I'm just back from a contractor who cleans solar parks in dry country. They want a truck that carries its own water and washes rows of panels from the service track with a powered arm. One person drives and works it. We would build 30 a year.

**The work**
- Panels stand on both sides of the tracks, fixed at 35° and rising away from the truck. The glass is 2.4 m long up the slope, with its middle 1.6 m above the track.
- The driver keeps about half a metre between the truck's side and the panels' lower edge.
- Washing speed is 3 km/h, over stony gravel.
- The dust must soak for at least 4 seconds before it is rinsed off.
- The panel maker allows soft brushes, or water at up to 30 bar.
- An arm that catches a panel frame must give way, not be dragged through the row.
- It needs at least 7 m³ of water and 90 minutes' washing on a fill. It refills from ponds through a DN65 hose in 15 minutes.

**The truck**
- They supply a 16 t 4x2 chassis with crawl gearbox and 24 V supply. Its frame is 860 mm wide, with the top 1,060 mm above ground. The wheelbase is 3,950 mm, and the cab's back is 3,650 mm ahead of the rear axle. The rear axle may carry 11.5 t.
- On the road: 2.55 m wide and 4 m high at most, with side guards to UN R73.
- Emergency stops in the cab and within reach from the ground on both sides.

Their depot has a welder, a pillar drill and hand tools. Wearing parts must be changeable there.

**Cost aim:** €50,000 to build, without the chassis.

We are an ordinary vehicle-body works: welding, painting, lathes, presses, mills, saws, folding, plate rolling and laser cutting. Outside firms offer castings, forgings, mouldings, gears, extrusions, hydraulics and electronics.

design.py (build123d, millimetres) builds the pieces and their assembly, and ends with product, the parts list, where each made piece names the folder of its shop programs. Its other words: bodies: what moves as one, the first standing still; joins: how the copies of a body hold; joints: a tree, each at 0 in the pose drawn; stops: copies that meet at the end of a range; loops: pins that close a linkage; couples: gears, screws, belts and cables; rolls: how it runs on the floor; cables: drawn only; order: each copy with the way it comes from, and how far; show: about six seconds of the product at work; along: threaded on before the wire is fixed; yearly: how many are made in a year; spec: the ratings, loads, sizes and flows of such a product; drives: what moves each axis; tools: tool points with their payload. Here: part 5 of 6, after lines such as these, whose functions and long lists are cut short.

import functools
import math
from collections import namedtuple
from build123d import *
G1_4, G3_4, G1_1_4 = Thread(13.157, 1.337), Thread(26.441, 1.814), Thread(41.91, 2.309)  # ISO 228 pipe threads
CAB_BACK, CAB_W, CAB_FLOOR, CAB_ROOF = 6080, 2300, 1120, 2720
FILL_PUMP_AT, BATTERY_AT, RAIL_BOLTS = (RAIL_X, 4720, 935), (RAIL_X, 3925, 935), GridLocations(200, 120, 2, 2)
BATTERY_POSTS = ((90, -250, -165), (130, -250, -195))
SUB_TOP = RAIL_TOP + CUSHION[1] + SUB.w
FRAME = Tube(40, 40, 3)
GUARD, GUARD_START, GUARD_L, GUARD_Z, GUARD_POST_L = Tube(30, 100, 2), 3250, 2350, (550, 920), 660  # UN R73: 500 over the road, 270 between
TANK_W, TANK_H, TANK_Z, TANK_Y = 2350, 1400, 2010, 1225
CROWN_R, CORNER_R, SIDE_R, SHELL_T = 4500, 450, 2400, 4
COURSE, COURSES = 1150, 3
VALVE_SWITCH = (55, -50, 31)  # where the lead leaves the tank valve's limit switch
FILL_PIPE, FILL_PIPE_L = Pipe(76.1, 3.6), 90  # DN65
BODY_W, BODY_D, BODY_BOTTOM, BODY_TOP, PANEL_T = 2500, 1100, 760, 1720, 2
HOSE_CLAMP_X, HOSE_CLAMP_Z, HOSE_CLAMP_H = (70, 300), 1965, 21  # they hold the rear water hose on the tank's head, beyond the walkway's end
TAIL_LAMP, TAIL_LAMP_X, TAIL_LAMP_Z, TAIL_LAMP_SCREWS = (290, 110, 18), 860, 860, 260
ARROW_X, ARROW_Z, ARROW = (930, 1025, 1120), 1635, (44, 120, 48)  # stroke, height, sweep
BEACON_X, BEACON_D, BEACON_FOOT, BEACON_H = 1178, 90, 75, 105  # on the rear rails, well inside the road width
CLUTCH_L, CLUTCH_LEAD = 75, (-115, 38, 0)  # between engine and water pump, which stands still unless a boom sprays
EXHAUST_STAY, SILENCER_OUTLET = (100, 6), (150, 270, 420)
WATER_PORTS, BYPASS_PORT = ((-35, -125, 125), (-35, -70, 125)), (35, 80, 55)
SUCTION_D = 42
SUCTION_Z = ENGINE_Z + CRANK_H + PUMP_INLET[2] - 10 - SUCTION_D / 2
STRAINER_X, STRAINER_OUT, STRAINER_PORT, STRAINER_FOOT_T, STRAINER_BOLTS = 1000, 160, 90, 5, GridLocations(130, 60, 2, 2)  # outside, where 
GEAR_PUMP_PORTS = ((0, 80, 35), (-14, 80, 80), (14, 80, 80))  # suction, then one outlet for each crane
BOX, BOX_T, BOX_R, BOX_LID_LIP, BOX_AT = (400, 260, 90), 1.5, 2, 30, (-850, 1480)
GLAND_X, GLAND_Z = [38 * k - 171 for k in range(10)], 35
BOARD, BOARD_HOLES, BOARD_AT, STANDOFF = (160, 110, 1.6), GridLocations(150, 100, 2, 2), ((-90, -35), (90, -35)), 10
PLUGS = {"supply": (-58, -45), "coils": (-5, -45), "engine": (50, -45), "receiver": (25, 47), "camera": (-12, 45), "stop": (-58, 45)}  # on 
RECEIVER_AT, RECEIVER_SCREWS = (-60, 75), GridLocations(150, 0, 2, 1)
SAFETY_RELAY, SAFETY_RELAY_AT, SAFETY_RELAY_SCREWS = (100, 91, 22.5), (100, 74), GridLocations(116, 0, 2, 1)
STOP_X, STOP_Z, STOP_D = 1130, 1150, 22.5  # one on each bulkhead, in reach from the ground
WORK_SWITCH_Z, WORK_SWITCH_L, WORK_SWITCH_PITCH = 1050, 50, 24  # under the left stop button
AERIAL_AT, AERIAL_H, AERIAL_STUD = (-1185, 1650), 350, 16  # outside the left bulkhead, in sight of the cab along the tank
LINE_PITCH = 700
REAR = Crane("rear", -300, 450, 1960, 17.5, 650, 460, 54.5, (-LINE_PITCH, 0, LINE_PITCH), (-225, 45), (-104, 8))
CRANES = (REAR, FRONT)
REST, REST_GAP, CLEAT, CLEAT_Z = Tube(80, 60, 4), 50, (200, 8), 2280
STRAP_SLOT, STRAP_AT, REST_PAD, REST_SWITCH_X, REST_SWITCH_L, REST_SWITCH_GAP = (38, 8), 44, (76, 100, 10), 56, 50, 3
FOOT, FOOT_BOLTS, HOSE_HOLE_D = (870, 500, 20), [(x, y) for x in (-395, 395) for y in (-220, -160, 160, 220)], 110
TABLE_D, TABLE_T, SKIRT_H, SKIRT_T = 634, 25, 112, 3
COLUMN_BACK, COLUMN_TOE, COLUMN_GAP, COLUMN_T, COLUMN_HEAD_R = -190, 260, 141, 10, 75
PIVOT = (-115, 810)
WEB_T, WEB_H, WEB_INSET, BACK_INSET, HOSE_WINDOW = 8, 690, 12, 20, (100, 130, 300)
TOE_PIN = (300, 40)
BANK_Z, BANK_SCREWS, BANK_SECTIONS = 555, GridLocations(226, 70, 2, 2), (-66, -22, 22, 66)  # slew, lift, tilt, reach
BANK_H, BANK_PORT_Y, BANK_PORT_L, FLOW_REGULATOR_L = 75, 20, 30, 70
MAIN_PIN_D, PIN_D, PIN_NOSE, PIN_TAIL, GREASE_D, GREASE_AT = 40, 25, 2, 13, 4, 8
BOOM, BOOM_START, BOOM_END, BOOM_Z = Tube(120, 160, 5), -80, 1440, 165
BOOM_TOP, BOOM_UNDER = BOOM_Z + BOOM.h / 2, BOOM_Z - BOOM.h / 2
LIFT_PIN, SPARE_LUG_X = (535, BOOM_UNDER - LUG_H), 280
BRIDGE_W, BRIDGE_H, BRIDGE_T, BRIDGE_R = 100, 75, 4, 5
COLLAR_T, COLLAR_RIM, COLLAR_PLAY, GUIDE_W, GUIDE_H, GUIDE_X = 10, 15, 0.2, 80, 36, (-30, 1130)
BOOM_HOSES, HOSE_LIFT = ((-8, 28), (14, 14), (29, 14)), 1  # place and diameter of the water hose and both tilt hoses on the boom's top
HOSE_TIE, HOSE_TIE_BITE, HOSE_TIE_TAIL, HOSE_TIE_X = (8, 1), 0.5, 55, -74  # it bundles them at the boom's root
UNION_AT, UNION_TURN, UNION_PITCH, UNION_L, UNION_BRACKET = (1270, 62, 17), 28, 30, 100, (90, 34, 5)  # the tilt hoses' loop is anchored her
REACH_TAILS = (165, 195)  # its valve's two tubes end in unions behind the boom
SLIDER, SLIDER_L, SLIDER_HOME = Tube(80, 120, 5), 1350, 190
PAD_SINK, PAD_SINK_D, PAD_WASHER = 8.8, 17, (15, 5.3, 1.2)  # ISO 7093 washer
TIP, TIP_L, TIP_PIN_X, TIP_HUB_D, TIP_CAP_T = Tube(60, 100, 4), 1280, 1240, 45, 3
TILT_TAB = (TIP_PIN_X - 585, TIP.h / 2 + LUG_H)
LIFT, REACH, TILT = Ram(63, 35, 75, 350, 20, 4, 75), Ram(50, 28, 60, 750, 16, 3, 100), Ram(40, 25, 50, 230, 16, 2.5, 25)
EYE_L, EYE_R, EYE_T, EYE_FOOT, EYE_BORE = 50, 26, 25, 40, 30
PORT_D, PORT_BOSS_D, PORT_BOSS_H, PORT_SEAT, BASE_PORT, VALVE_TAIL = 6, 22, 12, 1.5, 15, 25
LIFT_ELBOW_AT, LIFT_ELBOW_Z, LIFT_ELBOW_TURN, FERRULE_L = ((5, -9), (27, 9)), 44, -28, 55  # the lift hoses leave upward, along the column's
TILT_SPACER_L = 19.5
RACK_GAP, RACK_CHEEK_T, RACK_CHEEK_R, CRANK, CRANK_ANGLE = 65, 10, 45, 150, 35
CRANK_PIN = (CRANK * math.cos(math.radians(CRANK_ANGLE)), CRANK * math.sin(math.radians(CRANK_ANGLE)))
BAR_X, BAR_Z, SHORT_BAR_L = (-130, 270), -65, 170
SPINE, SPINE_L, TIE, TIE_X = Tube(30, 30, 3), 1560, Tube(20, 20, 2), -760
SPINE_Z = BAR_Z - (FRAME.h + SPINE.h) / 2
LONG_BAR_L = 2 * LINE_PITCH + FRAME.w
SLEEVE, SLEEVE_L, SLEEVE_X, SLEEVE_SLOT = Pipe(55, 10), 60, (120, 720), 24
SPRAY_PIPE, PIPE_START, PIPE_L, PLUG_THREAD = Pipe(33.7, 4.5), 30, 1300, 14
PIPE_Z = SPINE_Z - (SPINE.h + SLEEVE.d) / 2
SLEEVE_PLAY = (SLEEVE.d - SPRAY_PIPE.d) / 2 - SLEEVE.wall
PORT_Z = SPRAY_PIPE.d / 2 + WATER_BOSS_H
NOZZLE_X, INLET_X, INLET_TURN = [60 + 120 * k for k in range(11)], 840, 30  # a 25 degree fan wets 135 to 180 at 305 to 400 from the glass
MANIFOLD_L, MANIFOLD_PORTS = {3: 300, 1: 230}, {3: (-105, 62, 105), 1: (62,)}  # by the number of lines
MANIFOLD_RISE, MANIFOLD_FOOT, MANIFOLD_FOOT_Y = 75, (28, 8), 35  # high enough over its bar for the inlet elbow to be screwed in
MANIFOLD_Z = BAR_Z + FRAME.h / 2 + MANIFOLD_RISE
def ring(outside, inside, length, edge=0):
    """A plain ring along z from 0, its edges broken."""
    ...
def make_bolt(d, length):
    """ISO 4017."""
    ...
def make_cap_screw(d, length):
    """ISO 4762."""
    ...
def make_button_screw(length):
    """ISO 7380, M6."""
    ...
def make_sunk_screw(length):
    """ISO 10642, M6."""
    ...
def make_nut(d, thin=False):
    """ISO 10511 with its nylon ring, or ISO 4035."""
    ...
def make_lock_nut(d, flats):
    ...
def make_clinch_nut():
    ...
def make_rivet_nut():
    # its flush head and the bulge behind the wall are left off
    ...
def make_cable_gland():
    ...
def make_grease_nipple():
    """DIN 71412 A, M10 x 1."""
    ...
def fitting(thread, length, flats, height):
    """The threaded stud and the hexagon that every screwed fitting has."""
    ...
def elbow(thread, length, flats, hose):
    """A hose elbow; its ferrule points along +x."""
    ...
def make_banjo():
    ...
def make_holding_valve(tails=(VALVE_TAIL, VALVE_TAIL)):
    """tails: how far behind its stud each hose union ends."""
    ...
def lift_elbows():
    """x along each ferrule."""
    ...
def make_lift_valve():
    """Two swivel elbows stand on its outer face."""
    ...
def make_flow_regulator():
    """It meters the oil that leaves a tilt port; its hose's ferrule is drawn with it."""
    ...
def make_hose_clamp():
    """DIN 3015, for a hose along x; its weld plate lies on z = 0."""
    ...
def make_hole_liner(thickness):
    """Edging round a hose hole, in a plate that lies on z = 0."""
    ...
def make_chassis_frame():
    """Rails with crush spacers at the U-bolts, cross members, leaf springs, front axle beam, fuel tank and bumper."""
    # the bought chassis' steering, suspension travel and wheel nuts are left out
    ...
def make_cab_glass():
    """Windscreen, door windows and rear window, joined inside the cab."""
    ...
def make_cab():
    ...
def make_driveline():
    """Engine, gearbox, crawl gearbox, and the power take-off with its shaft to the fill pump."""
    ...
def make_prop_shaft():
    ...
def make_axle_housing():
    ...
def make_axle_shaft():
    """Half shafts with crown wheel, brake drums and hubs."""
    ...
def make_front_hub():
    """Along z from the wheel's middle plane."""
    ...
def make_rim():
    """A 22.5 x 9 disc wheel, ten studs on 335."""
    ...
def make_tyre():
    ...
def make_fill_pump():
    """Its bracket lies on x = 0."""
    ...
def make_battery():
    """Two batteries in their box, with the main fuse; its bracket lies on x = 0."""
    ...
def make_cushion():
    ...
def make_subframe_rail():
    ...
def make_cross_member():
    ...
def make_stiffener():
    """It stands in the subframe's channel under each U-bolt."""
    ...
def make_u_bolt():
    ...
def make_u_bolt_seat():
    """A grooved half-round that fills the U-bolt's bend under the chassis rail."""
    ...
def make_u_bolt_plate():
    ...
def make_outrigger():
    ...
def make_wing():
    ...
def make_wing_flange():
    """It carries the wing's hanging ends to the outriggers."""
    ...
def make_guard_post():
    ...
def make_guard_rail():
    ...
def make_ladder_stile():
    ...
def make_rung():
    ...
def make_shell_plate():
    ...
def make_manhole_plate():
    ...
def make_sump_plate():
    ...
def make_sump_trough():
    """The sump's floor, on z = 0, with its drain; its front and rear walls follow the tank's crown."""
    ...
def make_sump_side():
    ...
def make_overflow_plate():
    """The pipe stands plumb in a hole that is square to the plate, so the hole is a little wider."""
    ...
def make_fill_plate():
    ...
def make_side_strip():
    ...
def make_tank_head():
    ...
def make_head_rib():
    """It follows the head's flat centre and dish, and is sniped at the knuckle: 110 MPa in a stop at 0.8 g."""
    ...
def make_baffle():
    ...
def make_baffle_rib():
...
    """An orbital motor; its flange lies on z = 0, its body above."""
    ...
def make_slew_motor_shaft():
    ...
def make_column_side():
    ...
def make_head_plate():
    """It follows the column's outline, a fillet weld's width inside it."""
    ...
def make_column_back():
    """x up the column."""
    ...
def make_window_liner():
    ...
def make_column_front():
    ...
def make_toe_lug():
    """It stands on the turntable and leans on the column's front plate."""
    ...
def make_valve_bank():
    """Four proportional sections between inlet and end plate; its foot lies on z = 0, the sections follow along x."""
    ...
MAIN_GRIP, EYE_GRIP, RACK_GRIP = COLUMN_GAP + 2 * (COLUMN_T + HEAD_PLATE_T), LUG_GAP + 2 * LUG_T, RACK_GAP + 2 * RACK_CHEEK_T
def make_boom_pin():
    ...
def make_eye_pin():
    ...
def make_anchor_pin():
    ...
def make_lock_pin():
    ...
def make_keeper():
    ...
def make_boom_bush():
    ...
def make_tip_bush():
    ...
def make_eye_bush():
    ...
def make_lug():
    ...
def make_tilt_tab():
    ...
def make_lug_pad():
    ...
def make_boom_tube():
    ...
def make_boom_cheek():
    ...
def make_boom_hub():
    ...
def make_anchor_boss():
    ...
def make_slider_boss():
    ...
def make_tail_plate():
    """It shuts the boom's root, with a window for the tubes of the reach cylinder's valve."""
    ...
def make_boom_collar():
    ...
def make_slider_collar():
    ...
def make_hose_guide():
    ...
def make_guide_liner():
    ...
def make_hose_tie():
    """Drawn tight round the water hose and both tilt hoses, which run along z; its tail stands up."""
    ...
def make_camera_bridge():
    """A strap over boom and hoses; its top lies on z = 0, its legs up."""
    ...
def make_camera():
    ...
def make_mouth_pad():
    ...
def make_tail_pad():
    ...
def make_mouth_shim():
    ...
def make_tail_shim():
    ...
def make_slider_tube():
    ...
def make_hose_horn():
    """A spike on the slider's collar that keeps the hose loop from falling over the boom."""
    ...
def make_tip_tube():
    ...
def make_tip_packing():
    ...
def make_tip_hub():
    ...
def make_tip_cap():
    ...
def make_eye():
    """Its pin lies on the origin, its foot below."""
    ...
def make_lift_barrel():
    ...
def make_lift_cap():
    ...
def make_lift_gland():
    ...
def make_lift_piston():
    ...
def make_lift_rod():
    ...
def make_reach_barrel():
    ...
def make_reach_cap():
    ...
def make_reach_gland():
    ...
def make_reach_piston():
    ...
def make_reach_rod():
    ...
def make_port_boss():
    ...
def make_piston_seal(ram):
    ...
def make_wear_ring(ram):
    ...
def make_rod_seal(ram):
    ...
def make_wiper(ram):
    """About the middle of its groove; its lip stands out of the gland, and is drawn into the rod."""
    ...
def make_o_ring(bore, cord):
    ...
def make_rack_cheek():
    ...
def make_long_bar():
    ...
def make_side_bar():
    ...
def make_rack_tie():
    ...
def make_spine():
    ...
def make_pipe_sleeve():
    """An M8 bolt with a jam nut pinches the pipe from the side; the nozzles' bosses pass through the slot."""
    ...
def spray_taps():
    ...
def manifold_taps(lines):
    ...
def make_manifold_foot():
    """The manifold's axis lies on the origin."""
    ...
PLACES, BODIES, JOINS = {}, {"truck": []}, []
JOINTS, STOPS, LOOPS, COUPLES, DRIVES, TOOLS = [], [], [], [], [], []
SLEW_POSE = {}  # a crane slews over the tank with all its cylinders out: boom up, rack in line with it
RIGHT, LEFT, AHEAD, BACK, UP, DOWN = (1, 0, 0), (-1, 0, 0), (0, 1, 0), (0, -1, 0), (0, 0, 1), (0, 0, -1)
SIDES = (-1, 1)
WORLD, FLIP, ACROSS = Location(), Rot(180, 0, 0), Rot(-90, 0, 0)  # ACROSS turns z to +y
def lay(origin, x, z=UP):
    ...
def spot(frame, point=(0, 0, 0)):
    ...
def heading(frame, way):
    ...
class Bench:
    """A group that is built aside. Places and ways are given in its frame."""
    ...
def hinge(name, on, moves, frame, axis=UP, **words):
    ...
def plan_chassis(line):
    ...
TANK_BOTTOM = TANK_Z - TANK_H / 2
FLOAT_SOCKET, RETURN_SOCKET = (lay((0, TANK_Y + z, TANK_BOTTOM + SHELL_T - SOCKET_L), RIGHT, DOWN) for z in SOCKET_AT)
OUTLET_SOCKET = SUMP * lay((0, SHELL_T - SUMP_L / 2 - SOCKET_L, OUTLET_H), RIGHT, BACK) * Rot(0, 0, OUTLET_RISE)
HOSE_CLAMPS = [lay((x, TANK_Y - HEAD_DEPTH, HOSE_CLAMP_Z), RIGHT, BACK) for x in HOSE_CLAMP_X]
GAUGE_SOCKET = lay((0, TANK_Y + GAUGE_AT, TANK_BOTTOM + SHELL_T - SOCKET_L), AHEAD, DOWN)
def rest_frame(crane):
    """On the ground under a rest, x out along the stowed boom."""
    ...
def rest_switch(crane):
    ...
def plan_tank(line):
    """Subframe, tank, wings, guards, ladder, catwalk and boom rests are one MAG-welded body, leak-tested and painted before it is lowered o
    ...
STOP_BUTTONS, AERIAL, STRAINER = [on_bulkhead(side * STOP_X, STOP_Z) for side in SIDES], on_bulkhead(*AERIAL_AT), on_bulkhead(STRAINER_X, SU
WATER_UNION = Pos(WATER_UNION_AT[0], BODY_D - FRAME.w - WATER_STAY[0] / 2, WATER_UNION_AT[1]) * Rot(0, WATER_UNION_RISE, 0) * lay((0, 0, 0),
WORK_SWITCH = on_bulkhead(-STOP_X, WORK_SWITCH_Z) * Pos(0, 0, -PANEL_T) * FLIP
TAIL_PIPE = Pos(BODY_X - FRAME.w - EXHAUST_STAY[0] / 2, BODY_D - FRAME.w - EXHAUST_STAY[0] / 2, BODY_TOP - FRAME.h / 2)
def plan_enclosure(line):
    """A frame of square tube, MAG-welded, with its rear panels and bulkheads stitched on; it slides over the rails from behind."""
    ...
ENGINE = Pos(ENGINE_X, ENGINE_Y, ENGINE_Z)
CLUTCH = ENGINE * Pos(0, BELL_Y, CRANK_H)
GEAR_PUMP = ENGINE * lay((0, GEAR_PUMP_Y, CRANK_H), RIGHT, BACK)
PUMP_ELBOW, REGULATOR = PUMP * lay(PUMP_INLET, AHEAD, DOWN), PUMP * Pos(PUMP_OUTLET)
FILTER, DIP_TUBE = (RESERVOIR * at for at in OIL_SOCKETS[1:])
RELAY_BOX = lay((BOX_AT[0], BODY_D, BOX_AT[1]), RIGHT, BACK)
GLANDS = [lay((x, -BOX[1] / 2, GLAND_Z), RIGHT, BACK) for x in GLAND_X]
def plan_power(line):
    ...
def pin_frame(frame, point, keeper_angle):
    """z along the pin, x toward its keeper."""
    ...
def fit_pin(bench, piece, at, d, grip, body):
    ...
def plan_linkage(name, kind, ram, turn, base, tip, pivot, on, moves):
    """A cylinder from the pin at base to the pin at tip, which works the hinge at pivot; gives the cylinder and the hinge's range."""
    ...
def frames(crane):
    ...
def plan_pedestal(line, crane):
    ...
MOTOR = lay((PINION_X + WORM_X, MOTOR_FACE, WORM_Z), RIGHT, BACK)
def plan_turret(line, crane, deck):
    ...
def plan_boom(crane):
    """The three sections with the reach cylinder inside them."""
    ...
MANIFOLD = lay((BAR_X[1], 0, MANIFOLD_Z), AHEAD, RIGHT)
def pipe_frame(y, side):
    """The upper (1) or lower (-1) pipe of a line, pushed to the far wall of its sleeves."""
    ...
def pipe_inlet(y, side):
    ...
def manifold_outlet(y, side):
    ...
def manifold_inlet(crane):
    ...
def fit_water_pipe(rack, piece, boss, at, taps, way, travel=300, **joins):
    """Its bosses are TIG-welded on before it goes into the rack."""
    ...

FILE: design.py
def plan_rack(crane):
    name, count = crane.name, len(crane.lines)
    shop = Bench(f"{name} rack", f"{name} rack", frames(crane).rack)
    bar, length = ("Long bar", LONG_BAR_L) if count > 1 else ("Short bar", SHORT_BAR_L)
    spine = lambda y: Pos(-SPINE_L / 2, y, SPINE_Z)
    spines = {0: shop.fit("Spine", spine(0))}
    bars = shop.fit(bar, [lay((x, -length / 2, BAR_Z), AHEAD) for x in BAR_X], UP, weld=[spines[0]])
    for side in SIDES:
        shop.fit("Rack cheek", Pos(0, side * (RACK_GAP + RACK_CHEEK_T) / 2, 0), UP, weld=bars)
    for y in crane.lines:
        if y:
            shop.fit("Side bar", Pos(BAR_X[0] + FRAME.w / 2, y, BAR_Z), UP, weld=bars)
            spines[y] = shop.fit("Spine", spine(y), DOWN, weld=bars)
        shop.fit("Pipe sleeve", [Pos(side * x, y, PIPE_Z) for side in SIDES for x in SLEEVE_X], DOWN, weld=[spines[y]])
    if count > 1:
        tie = shop.fit("Rack tie", lay((TIE_X, -length / 2, SPINE_Z + (SPINE.h + TIE.h) / 2), AHEAD), UP, weld=list(spines.values()))
    feet = shop.fit("Manifold foot", [Pos(BAR_X[1], side * MANIFOLD_FOOT_Y, MANIFOLD_Z) for side in SIDES], UP, weld=bars[1:])
    manifold = fit_water_pipe(shop, f"{name.title()} manifold", "Water boss", MANIFOLD, manifold_taps(count), UP, weld=feet)  # TIG, with 309 filler
    for tube in bars:
        shop.cap("Tube cap", tube, length)
    for tube in spines.values():
        shop.cap("Spine cap", tube, SPINE_L)
    if count > 1:
        shop.cap("Tie cap", tie, length)
    shop.screw("Plug", [MANIFOLD * lay((-MANIFOLD_L[count] / 2, 0, 0), UP, LEFT)])
    shop.screw("Water elbow", [manifold_inlet(crane)])
    for side, piece, boss in zip(SIDES, ("Lower pipe", "Upper pipe"), ("Lower water boss", "Water boss")):
        shop.screw("Hose tail", [manifold_outlet(y, side) for y in MANIFOLD_PORTS[count]], 40)
        pipes = [pipe_frame(y, side) for y in crane.lines]
        for at in pipes:
            fit_water_pipe(shop, piece, boss, at, spray_taps(), (side, 0, 0), PIPE_L)
        shop.screw("Plug", [at * lay((PIPE_START + PIPE_L, 0, 0), UP, RIGHT) for at in pipes])
        shop.fit("Plug", [at * lay((PIPE_START, 0, 0), UP, LEFT) for at in pipes], path=[(-side * (PLUG_THREAD + 2), 0, 0), (0, 0, -100)])
        shop.screw("Pipe elbow", [pipe_inlet(y, side) for y in crane.lines])
    sleeves = [Pos(side * x, y, PIPE_Z) * ACROSS for y in crane.lines for side in SIDES for x in SLEEVE_X]
    shop.screw("Jam nut M8", [at * Pos(0, 0, SLEEVE.d / 2) for at in sleeves], 30)
    shop.screw("Bolt M8x20", [at * Pos(0, 0, SPRAY_PIPE.d / 2 - SLEEVE_PLAY + 20) for at in sleeves])
    shop.screw("Nozzle", [pipe_frame(y, side) * Pos(x, 0, -PORT_Z) * FLIP for y in crane.lines for side in SIDES for x in NOZZLE_X])
    TOOLS.append({"on": manifold, "at": spot(shop.frame, (0, 0, PIPE_Z)), "payload_kg": 5 * count})  # water in the pipes, and the jets' push
    return shop


RAMS = {}


def tilt_union(side=0):
    """On the boom's top, where a tilt hose turns aside into its loop: z along the hose, y up."""
    return Pos(0, 0, BOOM_TOP) * Pos(UNION_AT) * Rot(0, 0, UNION_TURN) * lay((0, side * UNION_PITCH / 2, 0), AHEAD, RIGHT)


def plan_crane(line, crane, deck):
    name, at = crane.name, frames(crane)
    column, boom_body, slider, rack = (f"{name} {link}" for link in ("column", "boom", "slider", "rack"))
    plan_turret(line, crane, deck)
    boom, RAMS[name, "reach"] = plan_boom(crane)
    line.take(boom, UP, 1000)
    fit_pin(line, "Boom pin", pin_frame(at.turret, PIVOT, -90), MAIN_PIN_D, MAIN_GRIP, column)
    toe, lug = pin_frame(at.turret, TOE_PIN, 180), pin_frame(at.boom, LIFT_PIN, 90)
    ram, span = plan_linkage(f"{name} lift", "Lift", LIFT, 90, toe, lug, at.boom, column, boom_body)
    RAMS[name, "lift"] = ram
    line.take(ram.bench, heading(at.boom, RIGHT), 300)
    fit_pin(line, "Eye pin", toe, PIN_D, EYE_GRIP, column)
    fit_pin(line, "Eye pin", lug, PIN_D, EYE_GRIP, boom_body)
    hinge(f"{name} lift", column, boom_body, at.boom, BACK, range=span)  # from 24 degrees below level to 14 above, by the cylinder's stroke

    line.take(plan_rack(crane), heading(at.rack, DOWN), 300)
    fit_pin(line, "Rack pin", pin_frame(at.rack, (0, 0), -90), PIN_D, RACK_GRIP, rack)
    tab, crank = pin_frame(at.tip, TILT_TAB, -90), pin_frame(at.rack, CRANK_PIN, -90)
    ram, span = plan_linkage(f"{name} tilt", "Tilt", TILT, 180, tab, crank, at.rack, slider, rack)
    RAMS[name, "tilt"] = ram
    line.take(ram.bench, heading(at.tip, UP), 300)
    line.fit("Tilt spacer", [crank * Pos(0, 0, side * (RACK_GAP + EYE_T) / 4 - TILT_SPACER_L / 2) for side in SIDES], heading(at.tip, UP), 200, body=rack)
    fit_pin(line, "Eye pin", tab, PIN_D, EYE_GRIP, slider)
    fit_pin(line, "Rack pin", crank, PIN_D, RACK_GRIP, rack)
    hinge(f"{name} tilt", slider, rack, at.rack, AHEAD, range=span)  # from 105 degrees against the boom to 5, for travel
    line.steps.append({"put": [line.copy("Hose tie", at.boom * lay((HOSE_TIE_X, 0, BOOM_TOP), AHEAD, RIGHT), boom_body)], "in_place": "tied"})
    SLEW_POSE[name] |= {joint["name"]: round(joint["range"][1]) - 2 for joint in JOINTS if joint["type"] == "slide" and joint["name"].startswith(name)}


LINE = Bench("line")
plan_chassis(LINE)
plan_tank(LINE)
DECKS = {each: plan_pedestal(LINE, each) for each in CRANES}
plan_enclosure(LINE)
plan_power(LINE)
for each in CRANES:
    plan_crane(LINE, each, DECKS[each])

# ================================================================ hoses and cables
# Supply: the chassis batteries, 24 V, behind a master switch. A 2 x 16 mm2 cable, fused at 125 A, feeds the pump engine's starter (80 A).
# A 2 x 4 mm2 cable, fused at 20 A, goes through the work switch to both relay boards (7.5 A fuse and a surge diode each), which feed the
# receiver and the safety relay. On the road the work switch's key is out, and the relay box is dead.
# Each relay board serves one crane: nine high-side MOSFETs, pulsed by the receiver, drive the bank's eight proportional coils (1.25 A
# each, two at a time) through a 12 x 0.75 mm2 torsion cable, and the crane's water valve (0.8 A) and, by a diode, the pump's clutch (1.25 A)
# through the power pack's cable. The twelve cores are the eight coils and a return for each section, so all are dead unless both the
# safety relay and the board's enable relay are closed, the latter by the transmitter's hold-to-run bar.
# The camera has a two-core lead of its own, behind the safety relay and a 0.25 A fuse, less than moves a spool.
# Speeds: each return passes a shunt, by which the receiver holds the coil's dithered current to the lever, hot or cold. Each section is
# pressure-compensated and has a spool for its own axis: slew 10, lift 16, reach 12 and tilt 2 L/min; the inlet's compensator spills the rest.
# The flow regulators in the tilt ports are set to 1.9 L/min out and 1.15 in, which is 25 mm/s with the spool wide open.
# The levers meter each axis from standstill. In the wash range full lever is a tenth of full speed: 45 mm/s at the rack.
# The receiver's aerial stands outside, on a coaxial lead.
# Lamps: each tail lamp has five cores from the chassis' lighting plug (tail, stop, that side's indicator, reverse, return; 0.5 A). Each side's
# chevrons and beacon have three from two switches in the cab (chevrons, beacon, return; 0.7 A).
# Boom rests: each switch has three cores to the cab, where a lamp and buzzer warn unless both booms are stowed or the crawl gear is in.
# Dry running: the float switch and the tank valve's limit switch lie in series in each board's water signal. At low water, or with the
# valve not open, the clutch drops and the water pump stands still, while the engine and the gear pump run on for the booms.
# Stop circuit: the buttons in the cab and on both bulkheads, two contacts each, and the receiver's two stop contacts, which open with the
# transmitter's button or the loss of its signal, lie in the two channels of the safety relay. Its three monitored paths feed the rear board,
# the front board with the pump engine's run solenoid, and, through the cab cable, the air valve of the fill pump's power take-off. When
# it drops, the valves centre, the counterbalance valves hold the booms, the pump engine and all pumps stop, and its signal contact sounds
# the cab's buzzer. It closes again only by the reset button in the cab, beside the pump engine's key.
# No core goes to the chassis' engine, gears, steering or brakes: the driver keeps them at every speed, whatever the radio does.
# The cab's switches and the radio transmitter are left out with the cab's inside
# The cranes' oil hoses are EN 857 1SC: DN8 bears 21.5 MPa and bends to R85, DN10 18 MPa and R90.
# Each hose has a swivel coupling where it rises through a pedestal, and a spiral guard there and on the boom's loop, which lies on the tank
# when it is stowed; these, the hose clips and the straps along the frame are left off
CABLES = []
WATER_D, FILL_D, OIL_D, OIL_SUCTION_D, WORK_D, SPRAY_D, TUBE_D = 28, 90, 17, 34, 14, 14, 8
OIL_R, EXHAUST_HOSE_D = 95, 40  # OIL_R: the oil hoses' fixed bends
CURL_AT, CURL_R = (-290, 245), 55  # the control cable's slack, over the slew gearbox
STARTER_D, LOOM_D, LEAD_D, CORE_D = 20, 10, 6, 2
LANE_Z, OVER_Z = 1055, 1262  # between the cross members of chassis and subframe, and over the subframe's rails
LAMP_LANE_Z, CAB_PLUG_Y = 1010, CAB_BACK + 90
HOSE_LOOP = {"rear": (1110, 385), "front": (920, 500)}  # its lowest point: along the slider, and below it
LIFT_TURNS = ((-238, 515), (-185, 610))  # where each lift hose turns forward, round the column's far side
BACK_LOOPS = {"rear": (495, 590), "front": (400, 445)}  # the reach and tilt hoses behind the slew axis; the front ones pass the cab


def run(body, frame, d, *corners, radius=0):
    """A fixed stretch through corners, each rounded to a little over three diameters, or to the radius."""
    points = [Vector(spot(frame, corner)) for corner in corners]
    ways = [(b - a).normalized() for a, b in zip(points, points[1:])]
    stations = [(points[0], ways[0])]
    for corner, before, after in zip(points[1:], ways, ways[1:]):
        reach = max(radius, 3.2 * d) * math.tan(math.radians(before.get_angle(after)) / 2)
        stations += [(corner - before * reach, before), (corner + after * reach, after)]
    stations.append((points[-1], ways[-1]))
    return [[body, [round(v, 2) for v in point], [round(v, 4) for v in way]] for point, way in stations]


def held(body, frame, point, way):
    """One end of a free loop."""
    return [[body, spot(frame, point), heading(frame, Vector(way).normalized())]]


def cable(d, *stretches, finish="black rubber"):
    CABLES.append({"d": d, "finish": finish, "through": [station for stretch in stretches for station in stretch]})


def fixed(d, *corners, frame=WORLD, body="truck", **words):
    cable(d, run(body, frame, d, *corners), **words)


def route_tank():
    (suction_x, _), (bypass_x, bypass_z) = grommet_places()
    valve, (x, y, z) = (spot(OUTLET_SOCKET, (out, 0, 10 + SUCTION_D / 2)) for out in (2.4 * SUCTION_D, 280))
    fixed(SUCTION_D, valve, (x, y, z), (STRAINER_X - 400, y, z), (STRAINER_X, y, SUCTION_Z), spot(STRAINER, (0, 0, STRAINER_OUT + STRAINER_PORT)))
    x, y, z = spot(STRAINER, (STRAINER_PORT, 0, STRAINER_OUT))
    fixed(SUCTION_D, (x, y, z), (suction_x, y, z), spot(PUMP_ELBOW, (2.4 * SUCTION_D, 0, 10 + SUCTION_D / 2)))
    x, y, z = spot(RETURN_SOCKET, (2.4 * WATER_D, 0, 10 + WATER_D / 2))
    fixed(WATER_D, (x, y, z), (720, y, z), (720, 1500, z), (bypass_x, 1250, bypass_z), spot(REGULATOR, BYPASS_PORT))
    x, y, z = spot(Pos(FILL_PUMP_AT), (-30, -180, -235))
    mouth = TANK_Y + 2.5 * COURSE
    fixed(FILL_D, (x, y, z), (220, y, z), (0, mouth, z), (0, mouth, TANK_BOTTOM + SHELL_T - FILL_PIPE_L))
    x, y, z = spot(GEAR_PUMP, GEAR_PUMP_PORTS[0])
    dip = spot(DIP_TUBE, (2.4 * OIL_SUCTION_D, 0, 10 + OIL_SUCTION_D / 2))
    fixed(OIL_SUCTION_D, dip, (dip[0], 140, dip[2]), (-560, 140, 1300), (560, 140, 1300), (x, y, 1300), (x, y, z))
    x, y, z = spot(REGULATOR, WATER_PORTS[0])
    fixed(WATER_D, (x, y, z), (x, y, 1370), (860, 900, 1490), *(spot(WATER_UNION, (0, 0, -z)) for z in (200, UNION_L / 2)))
    (x, y, z), foot = spot(ENGINE, SILENCER_OUTLET), spot(TAIL_PIPE, exhaust_line()[0])
    fixed(EXHAUST_HOSE_D, (x, y, z), (x, y + 100, z), (*foot[:2], foot[2] - 150), foot, finish="stainless steel")
    # The sight tube, open at its top.
    x, y, z = spot(GAUGE_SOCKET, (2.4 * WATER_D, 0, 10 + WATER_D / 2))
    fixed(WATER_D, (x, y, z), (x, y + 102, z), (x, y + 102, TANK_BOTTOM + TANK_H - 20), finish="clear")


GLAND_OF = {"aerial": 0, "button": 1, "rear camera": 2, "rear": 3, "float": 4, "battery": 5, "power pack": 6, "front": 7, "front camera": 8, "cab": 9}


def from_gland(name, to_x):
    """From the relay box down, and across in a lane of its own."""
    x, y, z = spot(RELAY_BOX * GLANDS[GLAND_OF[name]], (0, 0, -8))
    lane = 860 + 15 * GLAND_OF[name]
    return [(x, y, z), (x, y, OVER_Z), (x, lane, OVER_Z), (to_x, lane, OVER_Z)]


def into_lane(name, x):
    way = from_gland(name, x)
    return [*way, (x, way[-1][1], LANE_Z)]


def route_wiring():
    (x, y, z), (big_x, _, big_z) = (spot(Pos(BATTERY_AT), post) for post in BATTERY_POSTS)
    gland, under, (_, lane, _), *onward = into_lane("battery", -130)
    live, switched = (spot(WORK_SWITCH, (-side * WORK_SWITCH_PITCH / 2, 0, WORK_SWITCH_L)) for side in SIDES)
    fixed(LOOM_D, gland, under, (under[0], lane, WORK_SWITCH_Z), (switched[0], lane, WORK_SWITCH_Z), switched)
    fixed(LOOM_D, live, (live[0], lane, WORK_SWITCH_Z), (live[0], lane, SUB_TOP), (-750, lane, SUB_TOP), (-600, lane, OVER_Z), *onward,
          (-130, 3100, LANE_Z - 30), (200, 3540, LANE_Z - 30), (200, 3540, z), (x, 3540, z), (x, y, z))
    starter = spot(ENGINE, (-150, 60, 110))
    behind, beside = starter[1] - 100, starter[1] - 50
    fixed(STARTER_D, (big_x, y, big_z), (big_x, 3520, big_z), (250, 3520, big_z), (250, 3520, LANE_Z), (250, 880, LANE_Z), (250, 880, OVER_Z), (520, 730, OVER_Z), (520, behind, OVER_Z),
          (520, behind, starter[2]), (starter[0], behind, starter[2]), starter)
    fixed(LOOM_D, *into_lane("cab", -170), (-170, 5150, LANE_Z), (-220, 5350, LANE_Z), (-220, CAB_BACK + 60, LANE_Z), (-220, CAB_BACK + 60, CAB_FLOOR))
    x, y, z = spot(FLOAT_SOCKET, (0, 0, 30))
    fixed(LEAD_D, *into_lane("float", -110), (-110, y, LANE_Z), (x, y, LANE_Z), (x, y, z))
    switch, below = (spot(OUTLET_SOCKET * Pos(VALVE_SWITCH), (0, -out, 0)) for out in (0, 45))
    fixed(LEAD_D, switch, below, (below[0], y - 100, below[2]), (x, y, below[2]), (x, y, z))
    rear, front = (spot(REGULATOR, (-x, y, 140)) for x, y, _ in WATER_PORTS)
    fixed(LOOM_D, *from_gland("power pack", -480), (-300, 1020, 1330), (front[0], 1020, 1330), (*front[:2], 1330), front)
    fixed(LEAD_D, front, (*front[:2], 1310), (*rear[:2], 1310), rear)
    fixed(LEAD_D, rear, (*rear[:2], 1330), (500, 660, 1330), (500, beside, 1330), (500, beside, starter[2] + 20), (starter[0], beside, starter[2] + 20), (*starter[:2], starter[2] + 20))
    x, y, z = spot(CLUTCH, CLUTCH_LEAD)
    fixed(LEAD_D, rear, (*rear[:2], 1320), (rear[0], y + 50, 1320), (rear[0], y, z), (x, y, z))

    (x, y, z), (left, right) = spot(RELAY_BOX * GLANDS[GLAND_OF["button"]], (0, 0, -8)), (spot(at, (0, 0, -45)) for at in STOP_BUTTONS)
    fixed(LEAD_D, (x, y, z), (x, y, OVER_Z), (x, y - 65, STOP_Z), (-STOP_X, y - 65, STOP_Z), left)
    y, z = left[1] - 25, SUB_TOP + 15
    fixed(LEAD_D, left, (-STOP_X, y, STOP_Z), (-STOP_X, y, z), (STOP_X, y, z), (STOP_X, y, STOP_Z), right)
    (x, y, z), foot = spot(RELAY_BOX * GLANDS[GLAND_OF["aerial"]], (0, 0, -8)), spot(AERIAL, (0, 0, -AERIAL_STUD))
    fixed(LEAD_D, (x, y, z), (x, y, OVER_Z), (foot[0], y - 20, OVER_Z), (foot[0], y - 20, foot[2]), foot)

    def plug(board, name):
        return held("truck", RELAY_BOX * Pos(*BOARD_AT[board]), (*PLUGS[name], STANDOFF + BOARD[2] + (7 if name == "receiver" else 12)), DOWN)

    def terminal(x, y, way=DOWN):
        return held("truck", RELAY_BOX * Pos(*SAFETY_RELAY_AT), (x, y, STANDOFF + SAFETY_RELAY[2]), way)

    def socket(x, way=UP):
        return held("truck", RELAY_BOX * Pos(*RECEIVER_AT), (x, 0, STANDOFF + 32), way)

    cores = {"aerial": [socket(-58, DOWN)], "button": [terminal(-40, -35)], "cab": [terminal(40, -35)], "rear": [plug(0, "coils")], "front": [plug(1, "coils")],
             "float": [plug(0, "engine"), plug(1, "engine")], "battery": [plug(0, "supply"), plug(1, "supply")], "power pack": [plug(0, "engine"), plug(1, "engine")],
             "rear camera": [plug(0, "camera")], "front camera": [plug(1, "camera")]}
    for name, ends in cores.items():
        x = GLAND_X[GLAND_OF[name]]
        for end in ends:
            middle = (x + spot(RELAY_BOX.inverse(), end[0][1])[0]) / 2
            over = held("truck", RELAY_BOX, (middle, -95, 48), (middle - x, 20, 0))
            cable(CORE_D, held("truck", RELAY_BOX, (x, 8 - BOX[1] / 2, GLAND_Z), AHEAD), over, end, finish="#2050b0 plastic")
    for board, side in enumerate(SIDES):
        start, end = (spot(RELAY_BOX.inverse(), at[0][1]) for at in (socket(side * 40), plug(board, "receiver")))
        fixed(4, start, (*start[:2], 65), (*end[:2], 65), end, frame=RELAY_BOX, finish="grey plastic")
        cable(CORE_D, terminal(15 * side, -35, UP), plug(board, "stop"), finish="#c02020 plastic")
    cable(CORE_D, socket(58), terminal(-40, 0), finish="#c02020 plastic")


def from_cab(x, y):
    """From the cab's floor down, and back between the rails."""
    return [(x, CAB_PLUG_Y, CAB_FLOOR), (x, CAB_PLUG_Y, LAMP_LANE_Z), (x, y, LAMP_LANE_Z)]


def route_signals():
    """Tail lamps, chevrons, beacons, and the switches in the boom rests."""
    beacon_y, stud_z, stud_y = PANEL_T + FRAME.w / 2, BODY_TOP - FRAME.h - 14, 16
    for side in SIDES:
        fixed(LOOM_D, *from_cab(side * 215, 80), (side * 215, 80, TAIL_LAMP_Z), (side * TAIL_LAMP_X, 80, TAIL_LAMP_Z), (side * TAIL_LAMP_X, 0, TAIL_LAMP_Z))
        studs = [(side * x, stud_y, ARROW_Z) for x in ARROW_X]
        fixed(LEAD_D, *from_cab(side * 228, 55), (studs[0][0], 55, LAMP_LANE_Z), (studs[0][0], 55, ARROW_Z), studs[0])
        for a, b in zip(studs, studs[1:]):
            fixed(LEAD_D, a, (a[0], 50, ARROW_Z), (b[0], 50, ARROW_Z), b)
        fixed(LEAD_D, studs[-1], (studs[-1][0], 65, ARROW_Z), (side * BEACON_X, 65, ARROW_Z), (side * BEACON_X, beacon_y, ARROW_Z), (side * BEACON_X, beacon_y, stud_z))
    for crane, lane in zip(CRANES, (-190, -200)):
        end, below = (spot(rest_switch(crane), (0, 0, -REST_SWITCH_L - z)) for z in (0, 30))
        flank, clear = REST.w / 2 + LEAD_D, -REST_GAP - 15
        way = [(clear, LAMP_LANE_Z), (clear, SUB_TOP - 20), (-20, OVER_Z + 150), (-20, below[2] - 80), (REST_SWITCH_X, below[2])]
        climb = [spot(rest_frame(crane), (x, flank, z)) for x, z in way]
        fixed(LEAD_D, *from_cab(lane, climb[0][1] + 200), *climb, below, end)


def route_supply(crane, k):
    """Water, oil out and back, the control cable and the camera's lead: each as its diameter, its corners up to the lane, and its place in the pedestal."""
    x, y, z = spot(REGULATOR, WATER_PORTS[k])
    px, py, pz = spot(GEAR_PUMP, GEAR_PUMP_PORTS[1 + k])
    tx, ty, tz = spot(FILTER, (20 - 40 * k, 70, 32))
    if crane is REAR:
        _, *clamped = spot(HOSE_CLAMPS[0], (0, 0, HOSE_CLAMP_H))
        water = [*(spot(WATER_UNION, (0, 0, out)) for out in (UNION_L / 2, 180)), (400, *clamped), (-50, *clamped), (-50, 990, 1700), (-270, 900, 1500), (-270, 900, LANE_Z)]
        pressure = [(px, py, pz), (px, py, 1350), (560, 110, 1350), (-310, 110, 1350), (-310, 110, LANE_Z)]
        back = [(tx, ty, tz), (tx, 650, tz), (-600, 725, 1290), (-310, 725, 1290), (-310, 725, LANE_Z + 30)]
        control, camera = into_lane("rear", -335), into_lane("rear camera", -347)
    else:
        near = crane.y - 400
        water = [(x, y, z), (x, y, 1400), (130, 960, 1400), (130, 960, LANE_Z), (130, 4800, LANE_Z), (30, near, LANE_Z)]
        pressure = [(px, py, pz), (px, py, 1385), (560, 88, 1385), (80, 88, 1385), (80, 88, LANE_Z), (80, 4800, LANE_Z), (-10, near, LANE_Z)]
        back = [(tx, ty, tz), (tx, 740, tz), (-600, 870, 1290), (-70, 870, 1290), (-70, 870, LANE_Z + 30), (-70, 4800, LANE_Z + 30), (-10, near, LANE_Z + 30)]
        control = [*into_lane("front", -150), (-150, 4800, LANE_Z), (-35, near, LANE_Z)]
        camera = [*into_lane("front camera", -160), (-160, 4800, LANE_Z), (-47, near, LANE_Z)]
    return (WATER_D, water, (-30, 0)), (OIL_D, pressure, (10, 15 - 30 * k)), (OIL_D, back, (10, 30 * k - 15)), (LOOM_D, control, (35, 0)), (LEAD_D, camera, (45, -14))


def route_crane(crane, k):
    name, at = crane.name, frames(crane)
    column, boom, slider, rack = (f"{name} {link}" for link in ("column", "boom", "slider", "rack"))
    risers = []
    for d, way, (x, y) in route_supply(crane, k):
        foot = spot(at.turret, (x, y, 0))[:2]
        risers.append(run("truck", WORLD, d, *way, (*foot, way[-1][2]), (*foot, SUB_TOP + FOOT[2]), radius=OIL_R if d == OIL_D else 0))
    window, bank_x, bank_foot = HOSE_WINDOW[2], COLUMN_BACK + BACK_INSET, BANK_Z - 125
    _, *oil, control, camera = (place for _, _, place in route_supply(crane, k))
    for riser, (x, y) in zip(risers[1:], oil):
        cable(OIL_D, riser, run(column, at.turret, OIL_D, (x, y, -TABLE_T), (x, y, window + 5), (bank_x - 50, y, window + 5), (bank_x - 50, y, bank_foot), radius=OIL_R))
    curl = [held(column, at.turret * Pos(CURL_AT[0], 63 - 8 * turn, CURL_AT[1]) * Rot(0, -90 * turn, 0), (0, 0, CURL_R), LEFT) for turn in range(4)]
    cable(LOOM_D, risers[3], run(column, at.turret, LOOM_D, (*control, -TABLE_T), (*control, window + 35), (bank_x, 38, window + 25)), *curl,
          held(column, at.turret, (bank_x - 36, 33, window + 45), (0.3, -0.25, 1)), held(column, at.turret, (bank_x - 24, 0, bank_foot), UP))

    def along_boom(d, y, side, level, union):
        """Over the yellow section, down in a loop beside the black one, and up through the arch on the slider's collar."""
        z, (bottom, sag) = BOOM_TOP + d / 2 + HOSE_LIFT, HOSE_LOOP[name]
        start = SLIDER_HOME + crane.out + bottom - BOOM_END
        past_reach = y - 26 if y < 0 else y + 18  # behind the boom the reach hoses come out between them
        return [*held(boom, at.boom, (BOOM_START - 130, past_reach, z - 40), (1, 0, 0.65)), *run(boom, at.boom, d, (HOSE_TIE_X, y, z), (GUIDE_X[1] - 10, y, z)), *union,
                *held(boom, at.boom, (BOOM_END + 50, side, BOOM_Z - 65), (start / 1100, 0, -1)),
                *held(slider, at.slider, (bottom, side, level - sag), (1, 0, 0.15)),
                *held(slider, at.slider, (SLIDER_L - 90, side - 15, level - 140), (0.15, -0.1, 1)),
                *held(slider, at.slider, (SLIDER_L - COLLAR_RIM + COLLAR_T / 2, SLIDER.w / 2 + COLLAR_RIM + GUIDE_H / 2, level), (1, 0, 0.5))]

    inlet, over_unions = manifold_inlet(crane), held(boom, at.boom * tilt_union(), (-20, UNION_BRACKET[1] - UNION_AT[2] + WATER_D / 2 + 2, 0), UP)
    cable(WATER_D, risers[0], run(column, at.turret, WATER_D, (-30, 0, -TABLE_T), (-30, 0, window - 38), (-300, 0, window - 38), (-300, -55, 470), (-300, -55, 640)),
          along_boom(WATER_D, BOOM_HOSES[0][0], 94, -16, over_unions), held(slider, at.tip, (TILT_TAB[0] + 50, 70, 80), (1, 0, 0.12)), held(slider, at.tip, (TIP_PIN_X - 130, 85, 115), RIGHT),
          held(rack, at.rack * inlet, (2.4 * WATER_D, 0, 10 + WATER_D / 2), LEFT))

    def port(section, y):
        return bank_x - BANK_H - (FLOW_REGULATOR_L if section == 2 else BANK_PORT_L), y, BANK_Z + BANK_SECTIONS[section]

    def leave(section, y):
        return held(column, at.turret, port(section, y), LEFT)

    def enter(axis, body, side, tail=VALVE_TAIL):
        return held(body, RAMS[name, axis].ports[0], (-tail, 11 * side, 17), RIGHT)

    for side, tail, (lane, _), turn, ferrule in zip(SIDES, REACH_TAILS, BOOM_HOSES[1:], LIFT_TURNS, lift_elbows()):
        y, (inner, outer) = BANK_PORT_Y * side, BACK_LOOPS[name]
        union = run(boom, at.boom * tilt_union(side), WORK_D, (0, 0, -UNION_L / 2), (0, 0, UNION_L / 2))
        cable(WORK_D, leave(3, y), held(column, at.turret, (-inner, y, 780), UP), enter("reach", boom, side, tail))
        cable(WORK_D, leave(2, y), held(column, at.turret, (-outer, y + 30, 760), UP), along_boom(WORK_D, lane, 130 + 8 * side, 17 + 8 * side, union), enter("tilt", f"{name} tilt barrel", side))
        x, _, z = port(1, y)
        behind = x + BANK_PORT_L - FERRULE_L - OIL_R
        cable(WORK_D, run(column, at.turret, WORK_D, (x, y, z), (behind, y, z), (behind, *turn), (105 + 12 * side, -125, 575 + 15 * side), (178 + 13 * side, -10, 420 + 5 * side), radius=OIL_R),
              held(f"{name} lift barrel", RAMS[name, "lift"].ports[0] * ferrule, (FERRULE_L, 0, 0), LEFT))
        motor = spot(MOTOR, (16 * side, 85, 60))
        cable(WORK_D, leave(0, y), held(column, at.turret, (-385, y - 35, 385), (0, -0.35, -1)), held(column, at.turret, motor, DOWN))
    for axis, body in (("lift", f"{name} lift barrel"), ("reach", boom), ("tilt", f"{name} tilt barrel")):
        valve, banjo = RAMS[name, axis].ports
        cable(TUBE_D, held(body, valve, (57, 0, 9), RIGHT), held(body, banjo, (30, 0, 5), LEFT), finish="zinc steel")
    beside_bank = [(bank_x - 14, y, z) for y, z in ((-30, window + 35), (-58, bank_foot - 20), (-58, BANK_Z + 100))]
    cable(LEAD_D, risers[4], run(column, at.turret, LEAD_D, (*camera, -TABLE_T), (*camera, window + 35), *beside_bank), held(column, at.turret, (-275, -30, 900), UP),
          run(boom, at.boom, LEAD_D, (BOOM_START, -32, BOOM_TOP + 5), (LIFT_PIN[0] - 120, -32, BOOM_TOP + 5), (LIFT_PIN[0] - 30, -20, BOOM_TOP + 35), (LIFT_PIN[0], 0, BOOM_TOP + 35),
              (LIFT_PIN[0], 0, BOOM_TOP + BRIDGE_H - 17)))

    for side in SIDES:
        for y, outlet in zip(crane.lines, MANIFOLD_PORTS[len(crane.lines)]):
            inward = math.copysign(1, 1 - y)
            arch, beside = (side * 480, y * 0.7 + 75 * inward, 10), (side * 730, y + 55 * inward, PIPE_Z + PORT_Z + 16)
            over_bar = held(rack, at.rack, (BAR_X[0] - 20, outlet + y * 0.15, MANIFOLD_Z), (-1, 0.7 * y / LINE_PITCH, 0.1)) if side < 0 else []
            cable(SPRAY_D, held(rack, at.rack * manifold_outlet(outlet, side), (0, 0, 8 + 1.6 * SPRAY_D), UP), over_bar, held(rack, at.rack, arch, (side, 0.9 * y / LINE_PITCH, -0.1)),
                  held(rack, at.rack, beside, (side, -0.45 * inward, -0.05)),
                  held(rack, at.rack * pipe_inlet(y, side), (2.4 * SPRAY_D, 0, 10 + SPRAY_D / 2), LEFT))


route_tank()
route_wiring()
route_signals()
for number, each in enumerate(CRANES):
    route_crane(each, number)


def copies(name, piece):
    return [place * piece for place in PLACES[name]]


if __name__ == "__main__":
    assembly = Compound(children=[
        *copies("Chassis frame", make_chassis_frame()),  # Chassis frame
        *copies("Cab", make_cab()),  # Cab
        *copies("Cab glass", make_cab_glass()),  # Cab glass
        *copies("Driveline", make_driveline()),  # Driveline
        *copies("Axle housing", make_axle_housing()),  # Axle housing
        *copies("Axle shaft", make_axle_shaft()),  # Axle shaft
        *copies("Prop shaft", make_prop_shaft()),  # Prop shaft
        *copies("Rim", make_rim()),  # Rim
        *copies("Tyre", make_tyre()),  # Tyre
        *copies("Front hub", make_front_hub()),  # Front hub
        *copies("Fill pump", make_fill_pump()),  # Fill pump
        *copies("Bolt M16x45", make_bolt(16, 45)),  # Bolt M16x45
        *copies("Nut M16", make_nut(16)),  # Nut M16
        *copies("Battery", make_battery()),  # Battery
        *copies("Subframe rail", make_subframe_rail()),  # Subframe rail
        *copies("Cross member", make_cross_member()),  # Cross member
        *copies("Stiffener", make_stiffener()),  # Stiffener
        *copies("Outrigger", make_outrigger()),  # Outrigger
        *copies("Wing", make_wing()),  # Wing
        *copies("Wing flange", make_wing_flange()),  # Wing flange
        *copies("Guard post", make_guard_post()),  # Guard post
        *copies("Guard rail", make_guard_rail()),  # Guard rail
        *copies("Ladder stile", make_ladder_stile()),  # Ladder stile
        *copies("Rung", make_rung()),  # Rung
        *copies("Saddle", make_saddle()),  # Saddle
        *copies("Saddle rib", make_saddle_rib()),  # Saddle rib
        *copies("Doubler", make_doubler()),  # Doubler
        *copies("Sump plate", make_sump_plate()),  # Sump plate
        *copies("Sump trough", make_sump_trough()),  # Sump trough
        *copies("Sump side", make_sump_side()),  # Sump side
        *copies("Overflow plate", make_overflow_plate()),  # Overflow plate
        *copies("Shell plate", make_shell_plate()),  # Shell plate
        *copies("Fill plate", make_fill_plate()),  # Fill plate
        *copies("Tank socket", make_tank_socket()),  # Tank socket
        *copies("Fill pipe", make_fill_pipe()),  # Fill pipe
        *copies("Baffle", make_baffle()),  # Baffle
        *copies("Baffle rib", make_baffle_rib()),  # Baffle rib
        *copies("Overflow pipe", make_overflow_pipe()),  # Overflow pipe
        *copies("Side strip", make_side_strip()),  # Side strip
        *copies("Manhole plate", make_manhole_plate()),  # Manhole plate

        *copies("Tank head", make_tank_head()),  # Tank head
        *copies("Head rib", make_head_rib()),  # Head rib
        *copies("Manhole neck", make_manhole_neck()),  # Manhole neck
        *copies("Manhole flange", make_manhole_flange()),  # Manhole flange
        *copies("Grab pad", make_grab_pad()),  # Grab pad
        *copies("Grab loop", make_grab_loop()),  # Grab loop
        *copies("Catwalk bracket", make_catwalk_bracket()),  # Catwalk bracket
        *copies("Catwalk", make_catwalk()),  # Catwalk
        *copies("Rear rest", make_rear_rest()),  # Rear rest
        *copies("Front rest", make_front_rest()),  # Front rest
        *copies("Rest cleat", make_rest_cleat()),  # Rest cleat
        *copies("Cradle", make_cradle()),  # Cradle
        *copies("Rest pad", make_rest_pad()),  # Rest pad
        *copies("Rest switch", make_rest_switch()),  # Rest switch
        *copies("Switch nut", make_lock_nut(12, 17)),  # Switch nut
        *copies("Tube cap", make_tube_cap()),  # Tube cap
        *copies("Guard cap", make_tube_cap(GUARD)),  # Guard cap
        *copies("Manhole gasket", make_manhole_gasket()),  # Manhole gasket
        *copies("Manhole cover", make_manhole_cover()),  # Manhole cover
        *copies("Bolt M10x20", make_bolt(10, 20)),  # Bolt M10x20
        *copies("Tank valve", make_tank_valve()),  # Tank valve
        *copies("Return valve", make_return_valve()),  # Return valve
        *copies("Gauge cock", make_gauge_cock()),  # Gauge cock
        *copies("Sump plug", fitting(G1_1_4, 16, 50, 12)),  # Sump plug
        *copies("Hose clamp", make_hose_clamp()),  # Hose clamp
        *copies("Float switch", make_float_switch()),  # Float switch
        *copies("Cushion", make_cushion()),  # Cushion
        *copies("Cushion screw", make_sunk_screw(25)),  # Cushion screw
        *copies("U-bolt seat", make_u_bolt_seat()),  # U-bolt seat
        *copies("U-bolt", make_u_bolt()),  # U-bolt
        *copies("U-bolt plate", make_u_bolt_plate()),  # U-bolt plate
        *copies("Rear beam", make_rear_beam()),  # Rear beam
        *copies("Sill", make_sill()),  # Sill
        *copies("Front sill", make_front_sill()),  # Front sill
        *copies("Step post", make_step_post()),  # Step post
        *copies("Landing", make_landing()),  # Landing
        *copies("Left floor", make_left_floor()),  # Left floor
        *copies("Hanger", make_hanger()),  # Hanger
        *copies("Rear post", make_rear_post()),  # Rear post
        *copies("Front post", make_front_post()),  # Front post
        *copies("Corner post", make_corner_post()),  # Corner post
        *copies("Side rail", make_side_rail()),  # Side rail
        *copies("Left rail", make_left_rail()),  # Left rail
        *copies("Front rail", make_front_rail()),  # Front rail
        *copies("Left panel", make_left_panel()),  # Left panel
        *copies("Left bulkhead", make_left_bulkhead()),  # Left bulkhead
        *copies("Rivet nut", make_rivet_nut()),  # Rivet nut
        *copies("Right floor", make_right_floor()),  # Right floor
        *copies("Right rail", make_right_rail()),  # Right rail
        *copies("Right panel", make_right_panel()),  # Right panel
        *copies("Right bulkhead", make_right_bulkhead()),  # Right bulkhead
        *copies("Handrail", make_handrail()),  # Handrail
        *copies("Walkway bracket", make_walkway_bracket()),  # Walkway bracket
        *copies("Walkway", make_walkway()),  # Walkway
        *copies("Grommet", make_grommet()),  # Grommet
        *copies("Tail lamp", make_tail_lamp()),  # Tail lamp
        *copies("Screw M4x16", make_cap_screw(4, 16)),  # Screw M4x16
        *copies("Arrow lamp", make_arrow_lamp()),  # Arrow lamp
        *copies("Nut M10", make_nut(10)),  # Nut M10
        *copies("Beacon base", make_beacon_base()),  # Beacon base
        *copies("Beacon lens", make_beacon_lens()),  # Beacon lens
        *copies("Stop button", make_stop_button()),  # Stop button
        *copies("Work switch", make_work_switch()),  # Work switch
        *copies("Button nut", make_lock_nut(22, 28)),  # Button nut
        *copies("Aerial", make_aerial()),  # Aerial
        *copies("Bolt M6x16", make_bolt(6, 16)),  # Bolt M6x16
        *copies("Hanger shim", make_hanger_shim()),  # Hanger shim
        *copies("Pump engine", make_pump_engine()),  # Pump engine
        *copies("Exhaust pipe", make_exhaust_pipe()),  # Exhaust pipe
        *copies("Exhaust stay", make_exhaust_stay()),  # Exhaust stay
        *copies("Pump clutch", make_pump_clutch()),  # Pump clutch
        *copies("Bolt M10x110", make_bolt(10, 110)),  # Bolt M10x110
        *copies("Skid", make_skid()),  # Skid
        *copies("Engine bearer", make_engine_bearer()),  # Engine bearer
        *copies("Bolt M10x35", make_bolt(10, 35)),  # Bolt M10x35
        *copies("Engine mount", make_engine_mount()),  # Engine mount
        *copies("Water pump", make_water_pump()),  # Water pump
        *copies("Gear pump", make_gear_pump()),  # Gear pump
        *copies("Strainer", make_strainer()),  # Strainer
        *copies("Pump elbow", elbow(G1_1_4, 20, 50, SUCTION_D)),  # Pump elbow
        *copies("Regulator", make_regulator()),  # Regulator
        *copies("Reservoir trough", make_reservoir_trough()),  # Reservoir trough
        *copies("Reservoir end", make_reservoir_end()),  # Reservoir end
        *copies("Reservoir rim", make_reservoir_rim()),  # Reservoir rim
        *copies("Reservoir gasket", make_reservoir_gasket()),  # Reservoir gasket
        *copies("Drain plug", fitting(G1_1_4, 16, 50, 12)),  # Drain plug
        *copies("Sight glass", make_sight_glass()),  # Sight glass
        *copies("Reservoir lid", make_reservoir_lid()),  # Reservoir lid
        *copies("Reservoir socket", make_tank_socket()),  # Reservoir socket
        *copies("Breather", make_breather()),  # Breather
        *copies("Oil filter", make_oil_filter()),  # Oil filter
        *copies("Suction pipe", make_suction_pipe()),  # Suction pipe
        *copies("Relay box", make_relay_box()),  # Relay box
        *copies("Standoff", ring(4.2, 3, STANDOFF)),  # Standoff
        *copies("Clinch nut", make_clinch_nut()),  # Clinch nut
        *copies("Cable gland", make_cable_gland()),  # Cable gland
        *copies("Gland nut", make_lock_nut(16, 22)),  # Gland nut
        *copies("Relay board", make_relay_board()),  # Relay board
        *copies("Receiver", make_receiver()),  # Receiver
        *copies("Safety relay", make_safety_relay()),  # Safety relay
        *copies("Screw M3x6", make_cap_screw(3, 6)),  # Screw M3x6
        *copies("Bolt M6x12", make_bolt(6, 12)),  # Bolt M6x12
        *copies("Nut M6", make_nut(6)),  # Nut M6
        *copies("Relay box lid", make_relay_box_lid()),  # Relay box lid
        *copies("Lid gasket", make_lid_gasket()),  # Lid gasket
        *copies("Screw M5x10", make_cap_screw(5, 10)),  # Screw M5x10
        *copies("Side panel", make_side_panel()),  # Side panel
        *copies("Panel grip", make_panel_grip()),  # Panel grip
        *copies("Panel screw", make_button_screw(16)),  # Panel screw
        *copies("Pedestal foot", make_pedestal_foot()),  # Pedestal foot
        *copies("Foot liner", make_hole_liner(FOOT[2])),  # Foot liner
        *copies("Rear pedestal", make_rear_pedestal()),  # Rear pedestal
        *copies("Long gusset", make_long_gusset()),  # Long gusset
        *copies("Gusset", make_gusset()),  # Gusset
        *copies("Pedestal deck", make_pedestal_deck()),  # Pedestal deck
        *copies("Guard pan", make_guard_pan()),  # Guard pan
        *copies("Bolt M16x50", make_bolt(16, 50)),  # Bolt M16x50
        *copies("Turntable", make_turntable()),  # Turntable
        *copies("Gear guard", make_gear_guard()),  # Gear guard
        *copies("Guard plug", make_guard_plug()),  # Guard plug
        *copies("Table liner", make_hole_liner(TABLE_T)),  # Table liner
        *copies("Slew finger", make_slew_finger()),  # Slew finger
        *copies("Column back", make_column_back()),  # Column back
        *copies("Column side", make_column_side()),  # Column side
        *copies("Head plate", make_head_plate()),  # Head plate
        *copies("Window liner", make_window_liner()),  # Window liner
        *copies("Column front", make_column_front()),  # Column front
        *copies("Toe lug", make_toe_lug()),  # Toe lug
        *copies("Worm gearbox", make_worm_gearbox()),  # Worm gearbox
        *copies("Worm wheel shaft", make_worm_wheel_shaft()),  # Worm wheel shaft
        *copies("Worm", make_worm()),  # Worm
        *copies("Bolt M12x30", make_bolt(12, 30)),  # Bolt M12x30
        *copies("Slew motor", make_slew_motor()),  # Slew motor
        *copies("Slew motor shaft", make_slew_motor_shaft()),  # Slew motor shaft
        *copies("Pinion", make_pinion()),  # Pinion
        *copies("Pinion washer", ring(44, 13.5, 4)),  # Pinion washer
        *copies("Outer ring", make_outer_ring()),  # Outer ring
        *copies("Inner ring", make_inner_ring()),  # Inner ring
        *copies("Screw M16x50", make_cap_screw(16, 50)),  # Screw M16x50
        *copies("Valve bank", make_valve_bank()),  # Valve bank
        *copies("Flow regulator", make_flow_regulator()),  # Flow regulator
        *copies("Bolt M8x16", make_bolt(8, 16)),  # Bolt M8x16
        *copies("Boom tube", make_boom_tube()),  # Boom tube
        *copies("Boom cheek", make_boom_cheek()),  # Boom cheek
        *copies("Boom hub", make_boom_hub()),  # Boom hub
        *copies("Lug pad", make_lug_pad()),  # Lug pad
        *copies("Anchor boss", make_anchor_boss()),  # Anchor boss
        *copies("Lug", make_lug()),  # Lug
        *copies("Tail plate", make_tail_plate()),  # Tail plate
        *copies("Boom collar", make_boom_collar()),  # Boom collar
        *copies("Hose guide", make_hose_guide()),  # Hose guide
        *copies("Guide liner", make_guide_liner()),  # Guide liner
        *copies("Hose tie", make_hose_tie()),  # Hose tie
        *copies("Camera bridge", make_camera_bridge()),  # Camera bridge
        *copies("Boom bush", make_boom_bush()),  # Boom bush
        *copies("Camera", make_camera()),  # Camera
        *copies("Slider tube", make_slider_tube()),  # Slider tube
        *copies("Slider boss", make_slider_boss()),  # Slider boss
        *copies("Slider collar", make_slider_collar()),  # Slider collar
        *copies("Hose horn", make_hose_horn()),  # Hose horn
        *copies("Reach barrel", make_reach_barrel()),  # Reach barrel
        *copies("Reach cap", make_reach_cap()),  # Reach cap
        *copies("Eye", make_eye()),  # Eye
        *copies("Port boss", make_port_boss()),  # Port boss
        *copies("Eye bush", make_eye_bush()),  # Eye bush
        *copies("Reach gland", make_reach_gland()),  # Reach gland
        *copies("Reach rod seal", make_rod_seal(REACH)),  # Reach rod seal
        *copies("Reach wiper", make_wiper(REACH)),  # Reach wiper
        *copies("Reach O-ring", make_o_ring(REACH.bore - 5, 3)),  # Reach O-ring
        *copies("Reach piston", make_reach_piston()),  # Reach piston
        *copies("Reach piston seal", make_piston_seal(REACH)),  # Reach piston seal
        *copies("Reach wear ring", make_wear_ring(REACH)),  # Reach wear ring
        *copies("Reach rod", make_reach_rod()),  # Reach rod
        *copies("Tail O-ring 16", make_o_ring(13, 2)),  # Tail O-ring 16
        *copies("Rod nut M16", make_nut(16)),  # Rod nut M16
        *copies("Holding valve", make_holding_valve()),  # Holding valve
        *copies("Lift valve", make_lift_valve()),  # Lift valve
        *copies("Reach valve", make_holding_valve(REACH_TAILS)),  # Reach valve
        *copies("Banjo", make_banjo()),  # Banjo
        *copies("Lock pin", make_lock_pin()),  # Lock pin
        *copies("Pin washer", ring(30, 10.5, 2.5)),  # Pin washer
        *copies("Tail pad", make_tail_pad()),  # Tail pad
        *copies("Tail shim", make_tail_shim()),  # Tail shim
        *copies("Pad washer", ring(*PAD_WASHER)),  # Pad washer
        *copies("Screw M5x12", make_cap_screw(5, 12)),  # Screw M5x12
        *copies("Mouth pad", make_mouth_pad()),  # Mouth pad
        *copies("Mouth shim", make_mouth_shim()),  # Mouth shim
        *copies("Bolt M5x16", make_bolt(5, 16)),  # Bolt M5x16
        *copies("Anchor pin", make_anchor_pin()),  # Anchor pin
        *copies("Tip tube", make_tip_tube()),  # Tip tube
        *copies("Tip packing", make_tip_packing()),  # Tip packing
        *copies("Tilt tab", make_tilt_tab()),  # Tilt tab
        *copies("Tip hub", make_tip_hub()),  # Tip hub
        *copies("Tip cap", make_tip_cap()),  # Tip cap
        *copies("Tip bush", make_tip_bush()),  # Tip bush
        *copies("Boom pin", make_boom_pin()),  # Boom pin
        *copies("Keeper", make_keeper()),  # Keeper
        *copies("Grease nipple", make_grease_nipple()),  # Grease nipple
        *copies("Lift barrel", make_lift_barrel()),  # Lift barrel
        *copies("Lift cap", make_lift_cap()),  # Lift cap
        *copies("Lift gland", make_lift_gland()),  # Lift gland
        *copies("Lift rod seal", make_rod_seal(LIFT)),  # Lift rod seal
        *copies("Lift wiper", make_wiper(LIFT)),  # Lift wiper
        *copies("Lift O-ring", make_o_ring(LIFT.bore - 5, 3)),  # Lift O-ring
        *copies("Lift piston", make_lift_piston()),  # Lift piston
        *copies("Lift piston seal", make_piston_seal(LIFT)),  # Lift piston seal
        *copies("Lift wear ring", make_wear_ring(LIFT)),  # Lift wear ring
        *copies("Lift rod", make_lift_rod()),  # Lift rod
        *copies("Tail O-ring 20", make_o_ring(17, 2)),  # Tail O-ring 20
        *copies("Rod nut M20", make_nut(20)),  # Rod nut M20
        *copies("Eye pin", make_eye_pin()),  # Eye pin
        *copies("Spine", make_spine()),  # Spine
        *copies("Long bar", make_long_bar()),  # Long bar
        *copies("Rack cheek", make_rack_cheek()),  # Rack cheek
        *copies("Side bar", make_side_bar()),  # Side bar
        *copies("Pipe sleeve", make_pipe_sleeve()),  # Pipe sleeve
        *copies("Rack tie", make_rack_tie()),  # Rack tie
        *copies("Manifold foot", make_manifold_foot()),  # Manifold foot
